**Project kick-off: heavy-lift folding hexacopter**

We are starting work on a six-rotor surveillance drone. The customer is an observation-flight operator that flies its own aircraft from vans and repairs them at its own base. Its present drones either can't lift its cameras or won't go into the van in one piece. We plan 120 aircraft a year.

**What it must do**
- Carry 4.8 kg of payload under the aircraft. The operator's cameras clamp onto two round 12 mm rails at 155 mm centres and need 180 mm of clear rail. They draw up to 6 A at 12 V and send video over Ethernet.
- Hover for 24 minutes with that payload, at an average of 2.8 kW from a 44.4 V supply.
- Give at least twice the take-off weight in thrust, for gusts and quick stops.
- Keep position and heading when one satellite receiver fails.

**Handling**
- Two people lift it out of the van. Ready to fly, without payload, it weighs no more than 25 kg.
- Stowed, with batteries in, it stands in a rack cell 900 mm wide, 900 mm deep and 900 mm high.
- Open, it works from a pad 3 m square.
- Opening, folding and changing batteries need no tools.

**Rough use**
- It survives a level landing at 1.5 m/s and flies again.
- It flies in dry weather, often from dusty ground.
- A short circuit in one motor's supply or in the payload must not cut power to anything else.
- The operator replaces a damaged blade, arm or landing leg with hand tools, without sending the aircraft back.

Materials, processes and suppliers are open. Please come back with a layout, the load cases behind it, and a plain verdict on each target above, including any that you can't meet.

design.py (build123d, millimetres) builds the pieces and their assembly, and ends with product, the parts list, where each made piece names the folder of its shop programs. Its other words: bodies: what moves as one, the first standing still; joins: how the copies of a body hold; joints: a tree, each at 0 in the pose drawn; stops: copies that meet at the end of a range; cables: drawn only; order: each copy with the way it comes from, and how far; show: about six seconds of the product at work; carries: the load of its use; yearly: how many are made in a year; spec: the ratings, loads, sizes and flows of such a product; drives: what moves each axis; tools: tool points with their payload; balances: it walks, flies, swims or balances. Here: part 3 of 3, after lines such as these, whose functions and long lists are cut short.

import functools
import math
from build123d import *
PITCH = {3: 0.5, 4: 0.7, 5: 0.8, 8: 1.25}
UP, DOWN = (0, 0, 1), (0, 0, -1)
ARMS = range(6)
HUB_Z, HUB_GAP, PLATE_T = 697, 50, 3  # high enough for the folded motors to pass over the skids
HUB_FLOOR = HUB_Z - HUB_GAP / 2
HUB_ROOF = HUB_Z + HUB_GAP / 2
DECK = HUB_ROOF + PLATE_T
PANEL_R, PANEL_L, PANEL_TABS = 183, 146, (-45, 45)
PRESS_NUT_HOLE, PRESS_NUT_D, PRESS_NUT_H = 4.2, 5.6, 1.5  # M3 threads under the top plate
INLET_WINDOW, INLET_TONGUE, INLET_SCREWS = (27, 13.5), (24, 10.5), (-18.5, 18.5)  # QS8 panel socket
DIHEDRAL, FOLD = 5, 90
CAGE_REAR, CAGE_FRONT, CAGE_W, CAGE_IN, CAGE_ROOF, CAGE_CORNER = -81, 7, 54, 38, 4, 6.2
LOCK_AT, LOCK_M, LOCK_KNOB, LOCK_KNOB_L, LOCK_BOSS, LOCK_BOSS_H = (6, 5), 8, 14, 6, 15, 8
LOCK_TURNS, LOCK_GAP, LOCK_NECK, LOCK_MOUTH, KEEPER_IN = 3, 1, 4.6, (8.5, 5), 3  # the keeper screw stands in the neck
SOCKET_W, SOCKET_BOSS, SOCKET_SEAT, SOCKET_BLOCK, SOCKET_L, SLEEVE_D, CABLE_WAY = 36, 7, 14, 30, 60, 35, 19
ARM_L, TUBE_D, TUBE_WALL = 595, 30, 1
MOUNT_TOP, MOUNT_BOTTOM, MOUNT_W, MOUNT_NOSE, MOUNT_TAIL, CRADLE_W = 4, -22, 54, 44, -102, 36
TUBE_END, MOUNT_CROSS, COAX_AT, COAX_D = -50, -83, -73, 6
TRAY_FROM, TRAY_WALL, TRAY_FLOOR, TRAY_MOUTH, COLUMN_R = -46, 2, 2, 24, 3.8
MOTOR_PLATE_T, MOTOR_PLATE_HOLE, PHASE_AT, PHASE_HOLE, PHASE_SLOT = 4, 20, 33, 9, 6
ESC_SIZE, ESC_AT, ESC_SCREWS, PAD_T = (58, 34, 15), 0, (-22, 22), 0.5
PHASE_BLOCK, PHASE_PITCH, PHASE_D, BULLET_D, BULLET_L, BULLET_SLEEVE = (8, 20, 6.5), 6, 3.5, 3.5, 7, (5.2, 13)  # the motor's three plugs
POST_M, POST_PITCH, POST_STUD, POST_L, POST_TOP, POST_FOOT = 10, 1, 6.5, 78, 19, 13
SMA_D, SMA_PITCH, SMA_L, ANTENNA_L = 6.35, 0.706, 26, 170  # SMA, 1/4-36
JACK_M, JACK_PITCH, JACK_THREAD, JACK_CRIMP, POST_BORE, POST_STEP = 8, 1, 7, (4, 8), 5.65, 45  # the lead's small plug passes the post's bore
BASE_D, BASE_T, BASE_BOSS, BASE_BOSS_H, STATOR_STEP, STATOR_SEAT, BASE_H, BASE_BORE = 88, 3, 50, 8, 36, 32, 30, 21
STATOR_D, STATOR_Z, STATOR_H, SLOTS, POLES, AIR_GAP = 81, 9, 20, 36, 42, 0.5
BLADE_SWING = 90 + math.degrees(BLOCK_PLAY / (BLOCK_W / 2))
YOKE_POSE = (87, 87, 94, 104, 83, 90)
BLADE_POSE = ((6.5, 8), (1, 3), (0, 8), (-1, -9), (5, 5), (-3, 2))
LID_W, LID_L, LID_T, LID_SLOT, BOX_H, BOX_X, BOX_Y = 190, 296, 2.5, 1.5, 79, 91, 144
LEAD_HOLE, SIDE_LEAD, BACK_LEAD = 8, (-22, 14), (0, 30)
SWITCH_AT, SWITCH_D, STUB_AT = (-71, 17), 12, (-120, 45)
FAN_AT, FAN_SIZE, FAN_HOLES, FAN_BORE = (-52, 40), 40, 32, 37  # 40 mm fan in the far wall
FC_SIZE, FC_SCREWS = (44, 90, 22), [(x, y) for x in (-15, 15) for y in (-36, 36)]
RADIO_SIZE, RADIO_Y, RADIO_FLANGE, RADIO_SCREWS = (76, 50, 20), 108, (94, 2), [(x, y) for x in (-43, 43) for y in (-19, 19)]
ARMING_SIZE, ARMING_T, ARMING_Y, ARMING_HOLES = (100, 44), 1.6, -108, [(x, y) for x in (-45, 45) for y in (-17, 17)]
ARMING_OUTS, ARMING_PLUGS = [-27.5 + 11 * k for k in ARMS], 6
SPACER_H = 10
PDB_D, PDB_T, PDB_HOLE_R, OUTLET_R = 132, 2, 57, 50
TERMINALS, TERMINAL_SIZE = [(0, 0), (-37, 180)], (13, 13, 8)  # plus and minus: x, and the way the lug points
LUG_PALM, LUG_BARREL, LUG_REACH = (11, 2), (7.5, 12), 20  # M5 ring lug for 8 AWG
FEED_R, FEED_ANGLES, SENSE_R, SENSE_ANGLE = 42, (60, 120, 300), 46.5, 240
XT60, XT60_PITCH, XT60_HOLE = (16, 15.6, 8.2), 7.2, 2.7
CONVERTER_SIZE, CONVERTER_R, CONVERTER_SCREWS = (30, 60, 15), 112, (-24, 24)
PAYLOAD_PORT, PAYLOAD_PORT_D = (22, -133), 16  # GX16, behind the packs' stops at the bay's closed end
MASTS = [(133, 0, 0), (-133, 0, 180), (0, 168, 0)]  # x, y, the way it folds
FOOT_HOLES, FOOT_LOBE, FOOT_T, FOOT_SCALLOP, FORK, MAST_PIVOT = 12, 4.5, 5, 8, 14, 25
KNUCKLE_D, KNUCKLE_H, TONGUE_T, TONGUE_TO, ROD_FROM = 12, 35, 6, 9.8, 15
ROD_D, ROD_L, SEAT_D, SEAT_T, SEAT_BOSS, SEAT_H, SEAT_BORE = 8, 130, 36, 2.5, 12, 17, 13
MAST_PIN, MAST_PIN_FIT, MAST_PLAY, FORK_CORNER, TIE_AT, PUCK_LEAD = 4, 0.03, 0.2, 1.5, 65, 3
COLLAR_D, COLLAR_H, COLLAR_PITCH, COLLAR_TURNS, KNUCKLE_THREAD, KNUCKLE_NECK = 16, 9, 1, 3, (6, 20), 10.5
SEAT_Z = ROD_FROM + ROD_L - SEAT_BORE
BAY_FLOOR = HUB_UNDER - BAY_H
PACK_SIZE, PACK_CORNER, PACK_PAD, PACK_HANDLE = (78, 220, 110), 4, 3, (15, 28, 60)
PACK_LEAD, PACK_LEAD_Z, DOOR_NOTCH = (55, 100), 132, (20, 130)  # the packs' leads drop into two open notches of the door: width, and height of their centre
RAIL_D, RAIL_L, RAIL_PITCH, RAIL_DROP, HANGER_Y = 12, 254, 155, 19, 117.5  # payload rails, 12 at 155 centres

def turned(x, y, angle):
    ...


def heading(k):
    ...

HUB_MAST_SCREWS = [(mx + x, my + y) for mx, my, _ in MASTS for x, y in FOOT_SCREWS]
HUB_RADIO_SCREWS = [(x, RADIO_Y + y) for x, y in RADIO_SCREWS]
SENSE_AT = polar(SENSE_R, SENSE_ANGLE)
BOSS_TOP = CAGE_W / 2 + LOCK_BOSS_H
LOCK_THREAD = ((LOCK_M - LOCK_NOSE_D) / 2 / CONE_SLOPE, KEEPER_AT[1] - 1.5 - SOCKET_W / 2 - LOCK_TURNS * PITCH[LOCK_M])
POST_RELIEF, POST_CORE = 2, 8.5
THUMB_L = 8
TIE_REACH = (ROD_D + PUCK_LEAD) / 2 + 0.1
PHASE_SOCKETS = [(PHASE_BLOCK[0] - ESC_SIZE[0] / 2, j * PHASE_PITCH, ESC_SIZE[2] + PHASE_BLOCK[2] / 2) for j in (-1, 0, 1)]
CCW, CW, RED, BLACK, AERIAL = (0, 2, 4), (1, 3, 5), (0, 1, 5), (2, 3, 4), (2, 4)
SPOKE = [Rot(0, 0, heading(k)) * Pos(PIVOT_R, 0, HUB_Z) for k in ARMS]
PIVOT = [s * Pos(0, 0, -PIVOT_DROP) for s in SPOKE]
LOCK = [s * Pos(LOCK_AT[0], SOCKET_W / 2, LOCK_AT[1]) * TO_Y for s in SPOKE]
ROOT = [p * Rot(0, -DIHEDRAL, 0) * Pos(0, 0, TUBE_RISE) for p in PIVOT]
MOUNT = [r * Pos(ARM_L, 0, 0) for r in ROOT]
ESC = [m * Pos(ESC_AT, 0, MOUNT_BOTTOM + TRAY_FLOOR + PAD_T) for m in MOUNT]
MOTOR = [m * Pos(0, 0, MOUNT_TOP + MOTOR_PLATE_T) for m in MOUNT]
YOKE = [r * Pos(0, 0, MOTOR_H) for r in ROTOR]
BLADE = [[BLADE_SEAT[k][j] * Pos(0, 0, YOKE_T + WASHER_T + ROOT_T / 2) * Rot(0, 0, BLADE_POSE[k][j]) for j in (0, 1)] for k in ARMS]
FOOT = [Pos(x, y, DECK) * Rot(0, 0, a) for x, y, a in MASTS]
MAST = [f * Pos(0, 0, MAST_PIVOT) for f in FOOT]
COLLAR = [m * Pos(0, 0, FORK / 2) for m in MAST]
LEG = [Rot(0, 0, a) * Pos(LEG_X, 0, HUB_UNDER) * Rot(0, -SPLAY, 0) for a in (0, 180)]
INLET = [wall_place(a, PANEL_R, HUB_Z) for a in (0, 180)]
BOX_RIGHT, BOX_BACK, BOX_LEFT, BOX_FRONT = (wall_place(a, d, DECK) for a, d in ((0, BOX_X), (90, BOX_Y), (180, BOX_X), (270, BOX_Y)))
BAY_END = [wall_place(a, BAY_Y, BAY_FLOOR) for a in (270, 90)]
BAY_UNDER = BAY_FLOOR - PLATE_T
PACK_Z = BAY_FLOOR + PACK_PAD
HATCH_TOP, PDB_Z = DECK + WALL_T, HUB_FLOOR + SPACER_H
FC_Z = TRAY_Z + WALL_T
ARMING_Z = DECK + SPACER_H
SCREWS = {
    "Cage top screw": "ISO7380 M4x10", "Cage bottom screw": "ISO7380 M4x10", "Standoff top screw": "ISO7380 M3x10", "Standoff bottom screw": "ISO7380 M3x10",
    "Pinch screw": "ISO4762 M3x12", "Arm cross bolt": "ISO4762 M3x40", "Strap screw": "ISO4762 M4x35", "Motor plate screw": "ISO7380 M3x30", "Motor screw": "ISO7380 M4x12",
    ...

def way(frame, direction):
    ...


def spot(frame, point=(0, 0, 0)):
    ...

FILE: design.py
def some(name, first, count=1):
    return [f"{name}-{first * count + i + 1}" for i in range(count)]


def one(name, k=0):
    return f"{name}-{k + 1}"


def coloured(name, k, count=1):
    return some(f"{name} red", RED.index(k), count) if k in RED else some(f"{name} black", BLACK.index(k), count)


def blades(k):
    return some("Blade CCW" if k in CCW else "Blade CW", k // 2, 2)


def made(folder, material, finish, **more):
    return {"folder": folder, "material": material, "finish": finish, **more}


def bought(name, finish, material, grams, threads=()):
    return {"bought": name, "finish": finish, "material": material, "grams": grams, **({"threads": list(threads)} if threads else {})}


def thread(d, start, end, male=False, pitch=None):
    return {"male": male, "d": d, "pitch": pitch or PITCH[d], "from": list(start), "to": list(end)}


def tapped(points, depth=7):
    return [thread(3, (x, y, 0), (x, y, depth)) for x, y in points]


LAMINATE, AL60, AL70, INOX = "phenolic laminate", "aluminium 6061-T6", "aluminium 7075-T6", "stainless steel 303"
CARBON, CARBON_TUBE, ANODISED, ANODISED_RED, CASE = "#34363a plastic", "#26272a anodised", "#18181a anodised", "#c8283c anodised", "black plastic"
DARK_SCREWS = ("Leg socket screw", "Arm cross bolt", "Strap screw", "Blade screw", "Pinch screw", "Bay end screw", "Leg cross bolt", "Skid cross bolt", "Motor plate screw", "Standoff top screw")
POST_THREAD = dict(d=POST_M, pitch=POST_PITCH)
SMA = dict(d=SMA_D, pitch=SMA_PITCH)
MOUNT_THREAD = [thread(start=(COAX_AT, 0, MOUNT_BOTTOM), end=(COAX_AT, 0, -TUBE_D / 2), **POST_THREAD)]

PIECES = {
    **{name: made(name.lower().replace(" ", "_"), LAMINATE, CARBON) for name in (
        "Bottom plate", "Top plate", "Power hatch", "Hub panel", "Inlet panel", "Box right wall", "Box left wall", "Box front wall", "Box back wall", "Box lid", "Controller tray", "Bay floor", "Bay side", "Bay end", "Bay door")},
    **{name: made(name.lower().replace(" ", "_"), AL70, CARBON_TUBE) for name in ("Arm tube", "Leg tube", "Skid tube", "Mast rod", "Payload rail")},
    **{name: made(name.lower().replace(" ", "_"), AL70, ANODISED) for name in ("Hinge cage", "Arm socket", "Motor plate")},
    **{name: made(name.lower().replace(" ", "_"), AL60, ANODISED) for name in (
        "Motor base", "Motor bell", "Box post", "Bay post", "Mast foot", "Puck seat", "Rail hanger", "Rail stop", "Leg block", "Leg socket", "Skid tee")},
    "Hub standoff": made("hub_standoff", AL60, ANODISED_RED),
    "Mast knuckle": made("mast_knuckle", AL60, ANODISED, threads=[thread(KNUCKLE_D, *[(0, 0, z) for z in KNUCKLE_THREAD], True, COLLAR_PITCH)]),
    "Mast collar": made("mast_collar", AL60, ANODISED, threads=[thread(KNUCKLE_D, (0, 0, 0), (0, 0, COLLAR_H), False, COLLAR_PITCH)]),
    "Antenna post": made("antenna_post", AL60, ANODISED, threads=[thread(start=(0, 0, POST_RELIEF), end=(0, 0, POST_STUD), male=True, **POST_THREAD)]),
    **{f"{name} {colour}": made(name.lower().replace(" ", "_"), material, finish, **more) for colour, finish in (("red", ANODISED_RED), ("black", ANODISED))
       for name, material, more in (("Motor mount", AL60, {"threads": MOUNT_THREAD}), ("Tube strap", AL60, {}), ("Lower yoke", AL70, {}), ("Upper yoke", AL70, {}))},
    "Pivot pin": made("pivot_pin", "alloy steel 42CrMo4", "zinc steel"),
    "Pivot bush": made("pivot_bush", "phosphor bronze", "bronze"),
    "Lock screw": made("lock_screw", "alloy steel 42CrMo4", "zinc steel", threads=[thread(LOCK_M, *[(0, 0, z) for z in LOCK_THREAD], True)]),
    "Rotor ring": made("rotor_ring", "mild steel S235", "black paint"),
    "Motor shaft": made("motor_shaft", "stainless steel 420", "stainless steel"),
    "Shaft retainer": made("shaft_retainer", INOX, "stainless steel"),
    "Bearing spacer": made("bearing_spacer", AL60, "aluminium"),
    "Blade pin": made("blade_pin", INOX, "stainless steel"),
    "Blade washer": made("blade_washer", "acetal (POM)", CASE),
    "Blade CCW": made("blade_ccw", "PA6-GF30", "#4c5056 plastic"),
    "Blade CW": made("blade_cw", "PA6-GF30", "#4c5056 plastic"),
    "Skid sleeve": made("skid_sleeve", "foam", "black rubber"),
    **{name: made(name.lower().replace(" ", "_"), "foam", "black rubber") for name in ("Pack pad", "Pack guide", "Pack stop")},
    "Thermal pad": made("thermal_pad", "silicone", "grey rubber"),
    "Power board": made("power_board", "FR4", "green"),
    "Arming board": made("arming_board", "FR4", "green"),
    **{name: {"bought": size, "finish": "blackened steel" if name in DARK_SCREWS else "stainless steel"} for name, size in SCREWS.items()},
    **{name: {"bought": "ISO10511 M3"} for name in ("Arm cross nut", "Leg cross nut", "Skid cross nut", "Rail cross nut", "Fan nut")},
    "Pivot clip": {"bought": "DIN6799 5"},
    "Mast pin": {"bought": f"ISO2338 {MAST_PIN}x{FORK}"},
    "Bearing inner ring": {"bought": "BEARING 6901"},
    "Bearing outer ring": {"bought": "BEARING 6901"},
    "Wave washer": bought("wave spring washer 12.2 x 15.8, free height 1.2", "steel", "spring steel", 0.2),  # drawn flat, at its fitted height
    "Blade wave washer": bought("wave spring washer 8.4 x 16, free height 1.6, 70 N at 0.7", "steel", "spring steel", 0.3),  # drawn flat, at its fitted height
    "Stator": bought("frameless outrunner motor 8120, 100 rpm/V, 50 V, 45 A peak", "#3c2014 paint", "steel", 290),
    "Magnet ring": bought("frameless outrunner motor 8120, 100 rpm/V, 50 V, 45 A peak", "nickel", "steel", 100),
    "Speed controller": bought("potted brushless speed controller 60 A, 52 V, current limit set to 45 A", "black anodised", "aluminium", 62, tapped([(x, 0) for x in ESC_SCREWS])),
    "Phase plug": bought("bullet plug 3.5 mm, sleeved, 60 A", "black plastic", "brass", 0.9),
    "Door thumb screw": bought(f"captive knurled panel screw M3x{THUMB_L}", "blackened steel", "steel", 5, [thread(3, (0, 0, 0), (0, 0, -THUMB_L), True)]),
    "Press nut": bought("broaching press nut M3 for laminates", "stainless steel", "steel", 0.3, [thread(3, (0, 0, -PRESS_NUT_H), (0, 0, PRESS_NUT_H))]),
    "Cable tie": {**bought("cable tie 2.5 x 100", CASE, "PA6", 0.1), "flexible": True},
    "Lock pellet": bought("nylon locking pellet 2.5", "white plastic", "PA6", 0.01),
    "GNSS puck": bought("GNSS receiver module with compass, CAN, 5 V 0.6 W", "white plastic", "ABS", 55),
    "SMA adapter": bought("SMA jack with M8x1 body, crimped on an RG316 lead with an MMCX plug", "nickel", "brass", 10,
                          [thread(JACK_M, (0, 0, 0), (0, 0, JACK_THREAD), True, JACK_PITCH), thread(start=(0, 0, -SMA_L), end=(0, 0, -SMA_L - 7), male=True, **SMA)]),
    "Arm antenna": bought("whip antenna 2.4 GHz, SMA", CASE, "TPU", 20, [thread(start=(0, 0, 0), end=(0, 0, -8), **SMA)]),
    "Stub antenna": bought("stub antenna 900 MHz, SMA bulkhead", CASE, "TPU", 10, [thread(start=(0, 0, 0), end=(0, 0, -9), male=True, **SMA)]),
    "SMA nut": bought("SMA panel nut 1/4-36", "nickel", "brass", 0.5, [thread(start=(0, 0, 0), end=(0, 0, 2.5), **SMA)]),
    "Arming switch": bought("latching push switch 12 mm, sealed, gold contacts, 24 V 0.1 A", CASE, "PA6", 12, [thread(SWITCH_D, (0, 0, 0), (0, 0, -10), True, 0.75)]),
    "Switch nut": bought("panel nut M12x0.75", "nickel", "brass", 1.5, [thread(SWITCH_D, (0, 0, 0), (0, 0, 2.5), False, 0.75)]),
    "Payload socket": bought("GX16 panel socket, 10 poles: 12 V 7 A, Ethernet and serial", "nickel", "zinc", 12, [thread(PAYLOAD_PORT_D, (0, 0, 0), (0, 0, -10), True, 1)]),
    "Payload socket nut": bought("panel nut M16x1", "nickel", "brass", 2, [thread(PAYLOAD_PORT_D, (0, 0, 0), (0, 0, 2.5), False, 1)]),
    "Fan": bought("fan 40 x 10, 12 V 1 W", CASE, "PBT-GF30", 14),
    "Flight controller": bought("flight controller module with three IMUs and barometer, 5 V 3 W", "orange plastic", "ABS", 75, tapped(FC_SCREWS)),
    "Radio": bought("control and video radio module, 12 V 8 W", "aluminium", "aluminium", 95),
    **{name: bought("DC-DC converter module 60 V to 12 V 8 A, short-circuit proof", "aluminium", "aluminium", 50, tapped([(0, t) for t in CONVERTER_SCREWS])) for name in ("Converter 12V", "Payload converter")},
    "Converter 5V": bought("DC-DC converter module 60 V to 5 V 5 A", "aluminium", "aluminium", 50, tapped([(0, t) for t in CONVERTER_SCREWS])),
    "Damper": bought("hollow silicone damping ball 17 x 15, 30 Shore A, 0.3 N/mm", "blue rubber", "silicone", 1),
    "Board spacer": bought("aluminium hex spacer M3 x 10", "aluminium", "aluminium", 0.6, [thread(3, (0, 0, 0), (0, 0, SPACER_H))]),
    "Arm outlet": bought("XT60PW board socket, 60 A", "yellow plastic", "PA6", 4),
    "Arm plug": bought("XT60 cable plug, 60 A", "yellow plastic", "PA6", 4),
    "Power terminal": bought("solder terminal M5, 25 pins, 250 A", "nickel", "brass", 11, [thread(5, (0, 0, 0), (0, 0, TERMINAL_SIZE[2]))]),
    "Cable lug": bought("crimp ring lug M5, 8 AWG", "nickel", "copper", 4),
    "Battery socket": bought("QS8 panel socket with brass inserts, 110 A, 300 A peak", CASE, "PA6", 18, [thread(3, (x, 0, 0), (x, 0, -5)) for x in INLET_SCREWS]),
    "Battery plug": bought("QS8 anti-spark plug, angled, 110 A, 300 A peak", CASE, "PA6", 20),
    "Battery": bought("LiPo battery pack 6S 22.2 V 32 Ah, with protection board, thermistor and pull loop", "blue plastic", "PVC", 3700),
    "Box grommet": bought("rubber grommet 5 x 8", "black rubber", "rubber", 0.4),
    "Phase grommet": bought("oval rubber grommet 7 x 13, groove 4", "black rubber", "rubber", 0.5),
    "Socket grommet": bought("rubber sleeve grommet 16 x 19, groove 21", "black rubber", "rubber", 2.5),
    "Bolt sleeve": bought("nylon spacer tube 3.2 x 5 x 27.5", "white plastic", "PA6", 0.4),
    "Coax sleeve": bought("split rubber cable sleeve 2.8 x 5.75", "black rubber", "rubber", 0.3),
    "Bay grommet": bought("open rubber grommet 16 x 20", "black rubber", "rubber", 1),
    "Rail grommet": bought("rubber grommet 12 x 16, groove 7", "black rubber", "rubber", 1.6),
}
PIECES["Hinge cage"]["threads"] = [thread(LOCK_M, (LOCK_AT[0], CAGE_IN / 2, LOCK_AT[1]), (LOCK_AT[0], BOSS_TOP - LOCK_MOUTH[1], LOCK_AT[1]))]

# Every screw in metal, but for the hand screws, is set with thread-locker; only those that hold a rotor or a blade are listed
BODIES, JOINS, JOINTS, STOPS, DRIVES = {"hub": []}, [], [], [], []
for k in ARMS:
    n, cage, socket, arm_tube, lock, bell = k + 1, one("Hinge cage", k), one("Arm socket", k), one("Arm tube", k), one("Lock screw", k), one("Motor bell", k)
    aerial = [one(name, AERIAL.index(k)) for name in ("Antenna post", "Coax sleeve", "SMA adapter", "Arm antenna")] if k in AERIAL else []
    JOINS += [[aerial[1], aerial[0], "press"]] if aerial else []
    BODIES[f"lock {n}"] = [lock, one("Lock pellet", k)]
    BODIES[f"arm {n}"] = [
        socket, arm_tube, *aerial, *coloured("Motor mount", k), *coloured("Tube strap", k, 2),
        *[one(name, k) for name in ("Thermal pad", "Speed controller", "Motor plate", "Phase grommet", "Socket grommet", "Motor base", "Stator")], *some("Phase plug", k, 3),
        *[c for name in ("Pivot bush", "Pinch screw", "Arm cross bolt", "Arm cross nut", "Bolt sleeve", "Controller screw", "Bearing outer ring") for c in some(name, k, 2)],
        *[c for name in ("Strap screw", "Motor plate screw", "Motor screw") for c in some(name, k, 4)]]
    BODIES[f"rotor {n}"] = [
        bell, *coloured("Lower yoke", k), *coloured("Upper yoke", k), *some("Blade washer", k, 4),
        *[one(name, k) for name in ("Wave washer", "Bearing spacer", "Rotor ring", "Magnet ring", "Motor shaft", "Shaft retainer", "Retainer screw")],
        *[c for name in ("Bearing inner ring", "Yoke screw", "Blade pin", "Blade wave washer", "Blade screw") for c in some(name, k, 2)]]
    JOINS += [
        *[[bush, socket, "press"] for bush in some("Pivot bush", k, 2)], [arm_tube, socket, "clamp"], *[[arm_tube, s, "clamp"] for s in coloured("Tube strap", k, 2)],
        [one("Stator", k), one("Motor base", k), "glue"], *[[b, one("Motor base", k), "glue"] for b in some("Bearing outer ring", k, 2)],
        [one("Motor shaft", k), bell, "press"], [one("Rotor ring", k), bell, "glue"], [one("Magnet ring", k), one("Rotor ring", k), "glue"],
        *[[pin, *coloured("Lower yoke", k), "press"] for pin in some("Blade pin", k, 2)],
        [one("Retainer screw", k), one("Motor shaft", k), "glue"], *[[s, pin, "glue"] for s, pin in zip(some("Blade screw", k, 2), some("Blade pin", k, 2))],
        *[[plug, one("Speed controller", k), "press"] for plug in some("Phase plug", k, 3)],
        [one("Lock pellet", k), lock, "press"], [one("Arm outlet", k), "Power board-1", "solder"], [one("Arm plug", k), one("Arm outlet", k), "press"]]
    swing = [[-BLADE_SWING - lead, BLADE_SWING - lead] for lead in BLADE_POSE[k]]
    stowed = {f"rotor {n}": 90 - YOKE_POSE[k], f"blade {n}a": 90 - BLADE_POSE[k][0], f"blade {n}b": -90 - BLADE_POSE[k][1]}
    JOINTS += [
        {"name": f"lock {n}", "type": "screw", "on": "hub", "moves": f"lock {n}", "at": spot(LOCK[k]), "axis": way(LOCK[k], UP), "pitch": PITCH[LOCK_M], "range": [0, 360 * LOCK_TURNS]},
        {"name": f"fold {n}", "type": "hinge", "on": "hub", "moves": f"arm {n}", "at": spot(PIVOT[k]), "axis": way(PIVOT[k], (0, 1, 0)), "range": [0, FOLD],
         "after": {f"lock {n}": 360 * LOCK_TURNS, **stowed}, "holds_by": [lock, socket]},
        {"name": f"rotor {n}", "type": "hinge", "on": f"arm {n}", "moves": f"rotor {n}", "at": spot(MOTOR[k], (0, 0, BASE_H / 2)), "axis": way(MOTOR[k], UP)}]
    STOPS += [{"joint": f"fold {n}", "at": at, "between": [socket, cage]} for at in (0, FOLD)]
    STOPS += [{"joint": f"lock {n}", "at": at, "between": [lock, other]} for at, other in ((0, socket), (360 * LOCK_TURNS, one("Lock keeper", k)))]
    for j, side in enumerate("ab"):
        name = f"blade {n}{side}"
        BODIES[name] = [blades(k)[j]]
        JOINTS.append({"name": name, "type": "hinge", "on": f"rotor {n}", "moves": name, "at": spot(BLADE[k][j]), "axis": way(MOTOR[k], UP), "range": swing[j],
                       "holds_by": [one("Blade washer", 4 * k + 2 * j + 1), blades(k)[j]]})
        STOPS += [{"joint": name, "at": at, "between": [blades(k)[j], *coloured("Lower yoke", k)]} for at in swing[j]]
    # 0.095 N m/A: 26 A rated, 45 A peak. Hover with payload asks 45 N, 1.7 N m at 2060 rpm; the controller's 45 A limit gives 110 N at 3250 rpm
    DRIVES.append({"joint": f"rotor {n}", "by": [one("Stator", k), one("Magnet ring", k)], "rated": 2.5, "peak": 4.3, "speed": 19500, "brake": False})

for i in range(len(MASTS)):
    name, nut, foot, knuckle, collar, rod, seat, puck = f"mast {i + 1}", f"collar {i + 1}", *(one(p, i) for p in ("Mast foot", "Mast knuckle", "Mast collar", "Mast rod", "Puck seat", "GNSS puck"))
    BODIES[name], BODIES[nut] = [knuckle, rod, seat, puck, one("Cable tie", i)], [collar]
    JOINS += [[one("Mast pin", i), foot, "press"], [rod, knuckle, "glue"], [rod, seat, "glue"], [puck, seat, "glue"], [one("Cable tie", i), rod, "tie"]]
    JOINTS += [
        {"name": name, "type": "hinge", "on": "hub", "moves": name, "at": spot(MAST[i]), "axis": way(MAST[i], (0, 1, 0)), "range": [0, 90], "after": {nut: 360 * COLLAR_TURNS}, "holds_by": [collar, foot]},
        {"name": nut, "type": "screw", "on": name, "moves": nut, "at": spot(COLLAR[i]), "axis": way(MAST[i], UP), "pitch": COLLAR_PITCH,
         "range": [0, 360 * (KNUCKLE_H - FORK / 2) / COLLAR_PITCH], "comes_out": True}]
    STOPS += [{"joint": name, "at": at, "between": [knuckle, foot]} for at in (0, 90)]

for s in (0, 1):
    JOINS += [[one("Leg tube", s), one("Leg socket", s), "clamp"], [one("Leg tube", s), one("Skid tee", s), "glue"], [one("Skid tube", s), one("Skid tee", s), "glue"],
              *[[sleeve, one("Skid tube", s), "press"] for sleeve in some("Skid sleeve", s, 2)], *[[one("Payload rail", s), g, "press"] for g in some("Rail grommet", s, 2)],
              [one("Battery plug", s), one("Battery socket", s), "press"], [one("Power terminal", s), "Power board-1", "solder"], [one("Bay grommet", s), "Bay door-1", "glue"],
              [one("Pack guide", s), "Bottom plate-1", "glue"], *[[stop, ("Bay end-1", "Bay door-1")[s], "glue"] for stop in some("Pack stop", s, 2)]]
JOINS += [["Pack pad-1", "Bay floor-1", "glue"], *[[nut, "Top plate-1", "press"] for nut in some("Press nut", 0, len(HUB_MAST_SCREWS + HUB_RADIO_SCREWS))]]


# ---------------------------------------------------------------- cables
def via(body, frame, point, direction):
    return [body, spot(frame, point), way(frame, direction)]


def run(corners, radius, body="hub", frame=Location()):
    """Straights between the corners, joined by bends of that radius."""
    p = [Vector(c) for c in corners]
    ways = [(b - a).normalized() for a, b in zip(p, p[1:])]
    points = [(p[0], ways[0])]
    for corner, a, b in zip(p[1:-1], ways, ways[1:]):
        reach = radius * math.tan(math.radians(a.get_angle(b)) / 2)
        points += [(corner - a * reach, a), (corner + b * reach, b)]
    points.append((p[-1], ways[-1]))
    return [via(body, frame, tuple(q), tuple(d)) for i, (q, d) in enumerate(points) if i == 0 or (q - points[i - 1][0]).length > 0.5]


def cable(d, colour, through):
    return {"d": d, "finish": f"{colour} rubber", "through": through}


OUT = (1, 0, 0)
CORE_Z = PDB_Z + PDB_T
WIRE_Z = HUB_ROOF - 14
SLACK = [(118, 17), (118, -18), (146, -18), (146, 14), (188, 14)]  # radius, height over the hub's middle; a fold draws 40 out of this wave
LANES, LANE_PITCH = (0.5, 1.5, 2.5, -0.5, -2.5, -1.5), 3.3  # each arm's signal lead lies on the side of its spoke under the controller's tray


def on_spoke(k, y, corners):
    return [(*turned(r, y, heading(k)), HUB_Z + z) for r, z in corners]


def through_socket(k, y, z):
    """Past the cross bolt."""
    return [via(f"arm {k + 1}", ROOT[k], (x, y, z), OUT) for x in (-SOCKET_BOSS - 2, SOCKET_L)]


def down_to_spoke(k, start, y):
    """From under the controller's tray, through the top plate and out along a spoke."""
    return run([*start, *on_spoke(k, y, [(12, DECK + 4.5 - HUB_Z), (12, SLACK[0][1]), *SLACK])], 7.6)


# Rails: 44.4 V (50.4 full), 61 A in hover and 235 A for seconds, with every controller at its limit: two packs in series > 8 AWG > side plugs, the isolator
#   > lugs on the power board's terminals J1 and J11 > twelve 3 W shunts (0.8 W each at the peak) > bus. No fuse is common to two loads.
#   Each motor, 39 A at the peak: its own 60 A fuse > J2 to J7 > XT60 > 12 AWG pair in the arm > its 60 A speed controller > three 14 AWG phases on bullet plugs, 45 A. No brakes, no encoders.
#   12 V, 0.8 A: J8 (fused) > converter > radio and fan.   5 V, 5 A: J9 (fused) > converter > flight controller > pucks and arming board.
#   Payload 12 V, 7 A: J12 (fused) > a converter of its own > payload socket.   The three 5 A feed fuses break 1500 A DC.
# Signals: flight controller > arming board J2 > plain tracks > J4 to J9 > speed controllers of arms 1 to 6, in that order, which stop without a signal.
#   The arming switch on J3 is an input of the flight controller: on the ground, open, it cuts all six signals; in the air its state is latched, and only the transmitter's stop switch cuts them.
#   The arming board's plugs are keyed by their pin count: 5 V on J1 has four, the switch five, the flight controller eight, and the six like motor outputs two.
#   Pucks > CAN > flight controller. Shunt and pack voltage: power board J10 > flight controller. Radio > serial > flight controller; radio > coax > three antennas.
#   Payload video and commands: payload socket > Ethernet and serial > radio.
# Each thin lead has all its cores in one sheath, and its small plugs and the braid round each arm's leads are left out
CABLES = []
for k in ARMS:
    arm, esc_end = f"arm {k + 1}", ESC_AT - ESC_SIZE[0] / 2
    plug_z = CORE_Z + XT60[2] / 2 - HUB_Z
    for s, colour in ((1, "red"), (-1, "black")):
        in_hub = run(on_spoke(k, s * XT60_PITCH / 2, [(OUTLET_R + XT60[0] + 9, plug_z), (90, plug_z), (90, SLACK[0][1]), *SLACK]), 12.7)
        CABLES.append(cable(4.2, colour, [*in_hub, *through_socket(k, 2.2 * s, -5), *[via(arm, MOUNT[k], (x, 3.5 * s, -5), OUT) for x in (MOUNT_CROSS, TUBE_END)], via(arm, MOUNT[k], (esc_end, 5 * s, -11), OUT)]))
    x, lane = ARMING_OUTS[k], LANES[k] * LANE_PITCH
    edge = ARMING_Y + ARMING_SIZE[1] / 2
    CABLES.append(cable(2.2, "white", [via("hub", Location(), (x, edge, ARMING_Z + ARMING_T + 2), (0, 1, 0)), *down_to_spoke(k, [(lane, -45, DECK + 4.5)], 8.5), *through_socket(k, 2, 4.5),
                                       via(arm, MOUNT[k], (MOUNT_CROSS + 5, 2, 4.5), OUT), via(arm, MOUNT[k], (TUBE_END, 2, 0), OUT), via(arm, MOUNT[k], (esc_end, 0, -7), OUT)]))
    rise, low, coil = PHASE_AT + 1.5 - ESC_AT, ESC_SIZE[2] + 2, MOUNT_TOP + MOTOR_PLATE_T + STATOR_Z - 2.5 - (MOUNT_BOTTOM + TRAY_FLOOR + PAD_T)
    for x, y, z in PHASE_SOCKETS:
        CABLES.append(cable(PHASE_D, "black", run([(x + BULLET_SLEEVE[1], y, z), (0, y, z), (18, 0.6 * y, low), (rise, 0.6 * y, low), (rise, 0.6 * y, coil)], 10.6, arm, ESC[k])))
radio_edge = RADIO_Y - RADIO_SIZE[1] / 2
for k, x in zip(AERIAL, (14, -14)):
    CABLES.append(cable(2.5, "black", [*down_to_spoke(k, [(x, radio_edge, DECK + 4.5)], -8.5), *through_socket(k, -2, 4.5),
                                       *run([(MOUNT_CROSS - 10, -1, 4.5), (COAX_AT, 0, 4.5), (COAX_AT, 0, MOUNT_BOTTOM - POST_L + JACK_THREAD + JACK_CRIMP[1])], 8, f"arm {k + 1}", MOUNT[k])]))

pack_top, inside, pole = PACK_Z + PACK_SIZE[2], PANEL_R - 16, 6.5
for s, (x, _) in zip((1, -1), TERMINALS):
    for off, colour in ((4.4, "red"), (-4.4, "black")):
        # out through the door's notch, and under the hub to its side
        out, side, z = (PACK_LEAD[0] + off) * s, (198 - off) * s, BAY_FLOOR + PACK_LEAD_Z
        CABLES.append(cable(6, colour, run([(out, PACK_LEAD[1], pack_top), (out, PACK_LEAD[1], z), (out, 176 - off, z), (110 * s, 176 - off, z), (side, 80, z), (side, 50, z), (side, 50, HUB_Z), (side, 17, HUB_Z)], 18.2)))
    lug_z = CORE_Z + TERMINAL_SIZE[2] + LUG_BARREL[0] / 2
    CABLES.append(cable(6, "red" if s > 0 else "black", run([(inside * s, -pole, HUB_Z), (100 * s, -pole, HUB_Z), (70 * s, 0, lug_z), (x + LUG_REACH * s, 0, lug_z)], 18.2)))
CABLES.append(cable(6, "blue", run([(inside, pole, HUB_Z), (120, pole, HUB_Z), (60, 20, HUB_Z + 3), (-60, 20, HUB_Z + 3), (-120, pole, HUB_Z), (-inside, pole, HUB_Z)], 20)))

for angle in FEED_ANGLES:
    CABLES.append(cable(3, "red", run([(FEED_R, 0, CORE_Z - HUB_FLOOR + 9), (FEED_R, 0, 33), (72, 10, 33), (72, 10, 8), (CONVERTER_R - CONVERTER_SIZE[0] / 2, 10, 8)], 9.2, frame=Rot(0, 0, angle) * Pos(0, 0, HUB_FLOOR))))
twelve, payload, five = (turned(CONVERTER_R, t, FEED_ANGLES[i]) for i, t in ((0, 14), (2, 14), (1, -14)))
unit_top = HUB_FLOOR + CONVERTER_SIZE[2]
(port_x, port_y), port_z = PAYLOAD_PORT, BAY_UNDER + 14
CABLES += [
    cable(3, "red", run([(*twelve, unit_top), (*twelve, WIRE_Z), (5, 18, WIRE_Z), (5, 18, DECK + 6.5), (26, radio_edge - 8, DECK + 6.5), (26, radio_edge, DECK + 6.5)], 9)),
    cable(3, "red", run([(*payload, unit_top), (*payload, WIRE_Z), (port_x + 2, port_y, WIRE_Z), (port_x + 2, port_y, port_z)], 9.2)),
    cable(3, "grey", run([(-26, radio_edge, DECK + 6.5), (-26, radio_edge - 8, DECK + 6.5), (-5, 18, DECK + 6.5), (-5, 18, WIRE_Z), (port_x - 2, -100, WIRE_Z), (port_x - 2, port_y, WIRE_Z), (port_x - 2, port_y, port_z)], 9.2)),
    cable(2.5, "red", run([(*five, unit_top), (*five, WIRE_Z), (-14, 8, WIRE_Z), (-14, 8, DECK + 4.5), (-48, 8, DECK + 4.5), (-48, 8, FC_Z + 10), (-FC_SIZE[0] / 2, 8, FC_Z + 10)], 8)),
    cable(2, "grey", run([(*SENSE_AT, CORE_Z + 5), (*SENSE_AT, WIRE_Z), (14, -8, WIRE_Z), (14, -8, DECK + 4.5), (46, -8, DECK + 4.5), (46, -8, FC_Z + 8), (FC_SIZE[0] / 2, -8, FC_Z + 8)], 6.5)),
    cable(3, "grey", run([(FC_SIZE[0] / 2, -38, FC_Z + 8), (72, -38, FC_Z + 8), (72, ARMING_Y, ARMING_Z + 4), (ARMING_SIZE[0] / 2, ARMING_Y, ARMING_Z + 4)], 10)),
    cable(2, "red", run([(-FC_SIZE[0] / 2, -38, FC_Z + 8), (-64, -38, FC_Z + 8), (-64, ARMING_Y + ARMING_PLUGS, ARMING_Z + 4), (-ARMING_SIZE[0] / 2, ARMING_Y + ARMING_PLUGS, ARMING_Z + 4)], 8)),
    cable(2, "yellow", run([(18 - BOX_X, -SWITCH_AT[0], DECK + SWITCH_AT[1]), (-62, -SWITCH_AT[0], DECK + SWITCH_AT[1]), (-72, -20, DECK + 4), (-72, ARMING_Y - ARMING_PLUGS, ARMING_Z + 4),
                            (-ARMING_SIZE[0] / 2, ARMING_Y - ARMING_PLUGS, ARMING_Z + 4)], 8)),
    cable(2.5, "grey", [via("hub", Location(), point, (0, -1, 0)) for point in ((-6, radio_edge, DECK + 14), (-6, FC_SIZE[1] / 2, FC_Z + 4))]),
    cable(2.5, "black", run([(-RADIO_SIZE[0] / 2, 115, DECK + 12), (-58, 115, DECK + 12), (-62, -STUB_AT[0], DECK + STUB_AT[1]), (9 - BOX_X, -STUB_AT[0], DECK + STUB_AT[1])], 9)),
    cable(2, "red", run([(RADIO_SIZE[0] / 2, 105, DECK + 12), (70, 105, DECK + 12), (70, 118, DECK + FAN_AT[1]), (71, BOX_Y - 10, DECK + FAN_AT[1])], 8)),
]
puck_z = SEAT_Z + SEAT_H
for i, (mx, my, _) in enumerate(MASTS):
    # tied to the rod, and bowed under the tie by what the fold takes
    mast = f"mast {i + 1}"
    loop = [via(mast, MAST[i], point, DOWN) for point in ((26, 0, puck_z), (5, -4, puck_z - 45), (0, -TIE_REACH, TIE_AT + 8), (0, -TIE_REACH, TIE_AT))]
    if mx:
        reach, (y, z) = abs(mx), SIDE_LEAD
        rest = [via("hub", FOOT[i], (14, -18, 44), DOWN), *run([(-22, y, z), (60 - reach, y, z), (45 - reach, y, z + 8), (FC_SIZE[0] / 2 - reach, y, z + 8)], 10, frame=FOOT[i])]
    else:
        rest = [via("hub", FOOT[i], (-17, -6, 54), DOWN), *run([(0, -19, BACK_LEAD[1]), (0, FC_SIZE[1] / 2 - my, BACK_LEAD[1])], 10, frame=FOOT[i])]
    CABLES.append(cable(PUCK_LEAD, "black", loop + rest))


# ---------------------------------------------------------------- order of assembly
def put(copies, direction=None, travel=40, frame=Location()):
    step = {"put": [copies] if isinstance(copies, str) else list(copies)}
    return {**step, "from": way(frame, direction), "travel": travel} if direction else step


def group(name, *steps):
    return {"group": name, "steps": list(steps)}


def arm_steps(k):
    def add_(copies, direction=None, travel=50):
        return put(copies, direction, travel, MOUNT[k])

    def bearing(i):
        return [one("Bearing outer ring", 2 * k + i), one("Bearing inner ring", 2 * k + i)]

    n, left, right, i = k + 1, (0, 1, 0), (0, -1, 0), AERIAL.index(k) if k in AERIAL else None
    aerial = [] if i is None else [group(f"post {n}", put(one("Antenna post", i)), add_(one("Coax sleeve", i), UP)),
                                   *[add_(copy, DOWN) for copy in (f"@post {n}", one("SMA adapter", i), one("Arm antenna", i))]]
    return [
        group(f"plate {n}", put(one("Motor plate", k)), add_(one("Phase grommet", k), UP)),
        group(f"bell {n}", put(one("Motor bell", k)), add_(one("Motor shaft", k), UP), add_(one("Rotor ring", k), DOWN), add_(one("Magnet ring", k), DOWN)),
        group(f"motor {n}", put(one("Motor base", k)), add_(bearing(0), DOWN), add_(one("Bearing spacer", k), UP), add_(bearing(1), UP), add_(one("Stator", k), UP), add_(one("Wave washer", k), UP), add_(f"@bell {n}", UP),
              add_(one("Shaft retainer", k), DOWN), add_(one("Retainer screw", k), DOWN), add_(f"@plate {n}", DOWN), add_(some("Motor screw", k, 4), DOWN)),
        group(f"drive {n}", put(coloured("Motor mount", k)), add_(one("Thermal pad", k), UP), add_(one("Speed controller", k), UP), add_(some("Controller screw", k, 2), DOWN), add_(some("Phase plug", k, 3), OUT, 12),
              add_(f"@motor {n}", UP), add_(some("Motor plate screw", k, 4), DOWN)),
        group(f"tube {n}", put(one("Arm tube", k)), add_(one("Bolt sleeve", 2 * k), (-1, 0, 0)), add_(one("Bolt sleeve", 2 * k + 1), OUT)),
        group(f"whole arm {n}", put(one("Arm socket", k)), add_(one("Pivot bush", 2 * k), left), add_(one("Pivot bush", 2 * k + 1), right), add_(one("Socket grommet", k), OUT, 75), add_(f"@tube {n}", OUT, 60),
              add_(f"@drive {n}", OUT, 70), add_(some("Arm cross bolt", k, 2), left, 60), add_(some("Arm cross nut", k, 2), right), add_(some("Pinch screw", k, 2), left),
              add_(coloured("Tube strap", k, 2), UP, 70), add_(some("Strap screw", k, 4), DOWN), *aerial),
        add_(f"@whole arm {n}", OUT, 60), add_(one("Pivot pin", k), left, 70), put(one("Pivot clip", k), (-1, 0, 0), 12, SPOKE[k]),
        group(f"knob {n}", put(one("Lock screw", k)), put(one("Lock pellet", k), OUT, 8, LOCK[k])), add_(f"@knob {n}", left, 25), put(one("Lock keeper", k), UP, 15)]


def propeller_steps(k):
    washers, n = some("Blade washer", k, 4), k + 1
    return [
        group(f"propeller {n}", put(coloured("Lower yoke", k)), put(some("Blade pin", k, 2), DOWN, 30, YOKE[k]),
              *[put(copies, UP, 30, YOKE[k]) for copies in (washers[::2], blades(k), washers[1::2], some("Blade wave washer", k, 2), coloured("Upper yoke", k), some("Blade screw", k, 2))]),
        put(f"@propeller {n}", UP, 30, YOKE[k]), put(some("Yoke screw", k, 2), UP, 30, YOKE[k])]


def gear_steps(s):
    def add_(copies, direction, travel=60):
        return put(copies, direction, travel, LEG[s])

    left, right = (0, 1, 0), (0, -1, 0)
    return [
        group(f"gear {s + 1}", put(one("Skid tee", s)), add_(one("Skid tube", s), left, 360), add_(one("Skid cross bolt", s), OUT), add_(one("Skid cross nut", s), (-1, 0, 0)),
              add_(one("Skid sleeve", 2 * s), left, 150), add_(one("Skid sleeve", 2 * s + 1), right, 150), add_(one("Leg tube", s), UP),
              add_(one("Leg cross bolt", 2 * s + 1), left), add_(one("Leg cross nut", 2 * s + 1), right)),
        add_(f"@gear {s + 1}", DOWN), add_(one("Leg cross bolt", 2 * s), left), add_(one("Leg cross nut", 2 * s), right), add_(one("Leg pinch screw", s), left)]


def every(name, count):
    return some(name, 0, count)


def wall_steps(name, piece, frame, *fittings):
    return group(name, put(piece), *[put(copies, direction, 30, frame) for copies, direction in fittings])


# Each arm's leads are pulled through past the sleeved cross bolts, and get their XT60 before the arm is pinned in; plugs and lugs then go on through the open hatch.
# The order leaves the leads out
ORDER = [
    put("Bottom plate-1"),
    put(every("Bay post", 6), DOWN), put(every("Bay top screw", 6), UP),
    put(every("Leg block", 2), UP),
    put(every("Hinge cage", 6), UP), put(every("Cage bottom screw", 24), DOWN),
    put(every("Hub standoff", 20), UP, 60), put(every("Standoff bottom screw", 20), DOWN),
    put(["Converter 12V-1", "Converter 5V-1", "Payload converter-1"], UP, 60), put(every("Converter screw", 6), DOWN),
    put(some("Board spacer", 0, 4), UP, 60), put(some("Spacer screw", 0, 4), DOWN),
    *[wall_steps(f"inlet {s + 1}", one("Inlet panel", s), INLET[s], (one("Battery socket", s), DOWN), (some("Inlet screw", s, 2), UP)) for s in (0, 1)],
    put("@inlet 1", UP, 60), put("@inlet 2", UP, 60), put(every("Hub panel", 4), UP, 60),
    group("deck", put("Top plate-1"), put(every("Press nut", 16), DOWN), put(every("Box post", 6), UP), put(every("Box post screw", 6), DOWN),
          put(some("Board spacer", 1, 4), UP, 90), put(some("Spacer screw", 1, 4), DOWN)),
    put("@deck", UP), put(every("Cage top screw", 24) + every("Standoff top screw", 12) + every("Panel screw", 4), UP),
    put(every("Leg socket", 2), DOWN), put(every("Leg socket screw", 8), UP, 75),
    group("board", put("Power board-1"), put(every("Arm outlet", 6), UP), put(every("Power terminal", 2), UP)),
    put("@board", UP, 130), put(some("Board screw", 0, 4), UP, 130), put(every("Cable lug", 2), UP, 120), put(every("Terminal screw", 2), UP, 120),
    put(every("Bay side", 2), DOWN, 160), put(every("Pack guide", 2), DOWN, 160),
    wall_steps("bay end", "Bay end-1", BAY_END[0], (some("Pack stop", 0, 2), DOWN)), put("@bay end", DOWN, 160), put(every("Bay end screw", 4), (0, -1, 0)),
    group("floor", put("Bay floor-1"), put(every("Rail hanger", 4), DOWN), put(every("Hanger screw", 8), UP), put(every("Rail grommet", 4), (0, 1, 0), 15),
          put(every("Rail stop", 4), DOWN), put(every("Payload rail", 2), (0, 1, 0), 300),
          put(every("Rail cross bolt", 4), OUT, 30), put(every("Rail cross nut", 4), (-1, 0, 0), 12),
          put("Payload socket-1", DOWN), put("Payload socket nut-1", UP), put("Pack pad-1", UP)),
    put("@floor", DOWN), put(every("Bay floor screw", 6), DOWN),
    *gear_steps(0), *gear_steps(1),
    *[step for k in ARMS for step in arm_steps(k)],
    *[{"put": [one("Arm plug", k)], "path": [way(SPOKE[k], p) for p in ((8, 0, 0), (0, 0, 10), (-23, 0, 0), (0, 0, 120))]} for k in ARMS],

    group("autopilot", put("Controller tray-1"), put("Flight controller-1", UP), put(every("Autopilot screw", 4), DOWN)),
    group("hatch", put("Power hatch-1"), put(every("Damper", 4), UP), put("@autopilot", UP)),
    put("@hatch", UP, 90), put(every("Hatch screw", 4), UP, 90),
    put("Radio-1", UP, 90), put(every("Radio screw", 4), UP, 90), put("Arming board-1", UP, 90), put(some("Board screw", 1, 4), UP, 90),
    wall_steps("right wall", "Box right wall-1", BOX_RIGHT, ("Box grommet-1", UP)),
    wall_steps("left wall", "Box left wall-1", BOX_LEFT, ("Box grommet-2", UP), (["Arming switch-1", "Stub antenna-1"], UP), (["Switch nut-1", "SMA nut-1"], DOWN)),
    wall_steps("back wall", "Box back wall-1", BOX_BACK, ("Box grommet-3", UP), ("Fan-1", DOWN), (every("Fan screw", 4), UP), (every("Fan nut", 4), DOWN)),
    put("@right wall", UP, 90), put("@left wall", UP, 90), put("@back wall", UP, 90), put("Box front wall-1", UP, 90), put("Box lid-1", UP), put(every("Lid screw", 6), UP),
    put(every("Mast foot", 3), UP), put(every("Mast foot screw", 12), UP),
    *[step for i in range(len(MASTS)) for step in (
        group(f"puck {i + 1}", put(one("Mast knuckle", i)), *[put(one(name, i), UP) for name in ("Mast collar", "Mast rod", "Puck seat", "GNSS puck")]),
        put(f"@puck {i + 1}", UP), put(one("Mast pin", i), (0, 1, 0), 20, MAST[i]))],
    {"put": every("Cable tie", len(MASTS)), "in_place": "tied"},
    *[step for k in ARMS for step in propeller_steps(k)],
    *[put(pack, (0, 1, 0), 280) for pack in every("Battery", 2)],
    wall_steps("door", "Bay door-1", BAY_END[1], (some("Pack stop", 1, 2), DOWN), (every("Bay grommet", 2), (0, 1, 0))),
    {"put": ["@door"], "path": [[0, 0, 3], [0, 50, 0], [0, 0, -190]]}, put(every("Door thumb screw", 2), (0, 1, 0)),
    *[put(one("Battery plug", s), UP, 20, INLET[s]) for s in (0, 1)],
]

SPUN = {f"rotor {k + 1}": (1440 if k in CCW else -1440) + 90 - YOKE_POSE[k] for k in ARMS}
STOWED = {f"blade {k + 1}{side}": at - BLADE_POSE[k][j] for k in ARMS for j, (side, at) in enumerate((("a", 90), ("b", -90)))}
UNLOCKED = {**{f"lock {k + 1}": 360 * LOCK_TURNS for k in ARMS}, **{f"collar {i + 1}": 360 * COLLAR_TURNS for i in range(len(MASTS))}}

product = {
    "name": "Heavy-lift folding hexacopter",
    "yearly": 120,
    "pieces": PIECES,
    "bodies": BODIES,
    "joins": JOINS,
    "joints": JOINTS,
    "stops": STOPS,
    "drives": DRIVES,
    "balances": True,  # it flies
    "tools": [{"on": "Payload rail-1", "at": [0, 0, BAY_UNDER - RAIL_DROP], "payload_kg": 4.8}],  # the payload hangs on both rails
    "cables": CABLES,
    "order": ORDER,
    "carries": [{"on": every("Payload rail", 2), "newtons": 47}],
    "show": [
        {"move": SPUN, "seconds": 3, "steady": True},
        {"move": {**STOWED, **UNLOCKED}, "seconds": 1.2},
        {"move": {**{f"fold {k + 1}": FOLD for k in ARMS}, **{f"mast {i + 1}": 90 for i in range(len(MASTS))}}, "seconds": 1.8},
        {"move": dict.fromkeys(UNLOCKED, 0), "seconds": 0.6},
    ],
    "spec": {"grams": 20200, "volts": 44.4, "watts": 2800, "run_hours": 0.4,
             "loads": [{"on": "Lower yoke red-1", "newtons": 110, "way": way(YOKE[0], UP), "at": spot(YOKE[0])}]},  # a rotor's full thrust
}
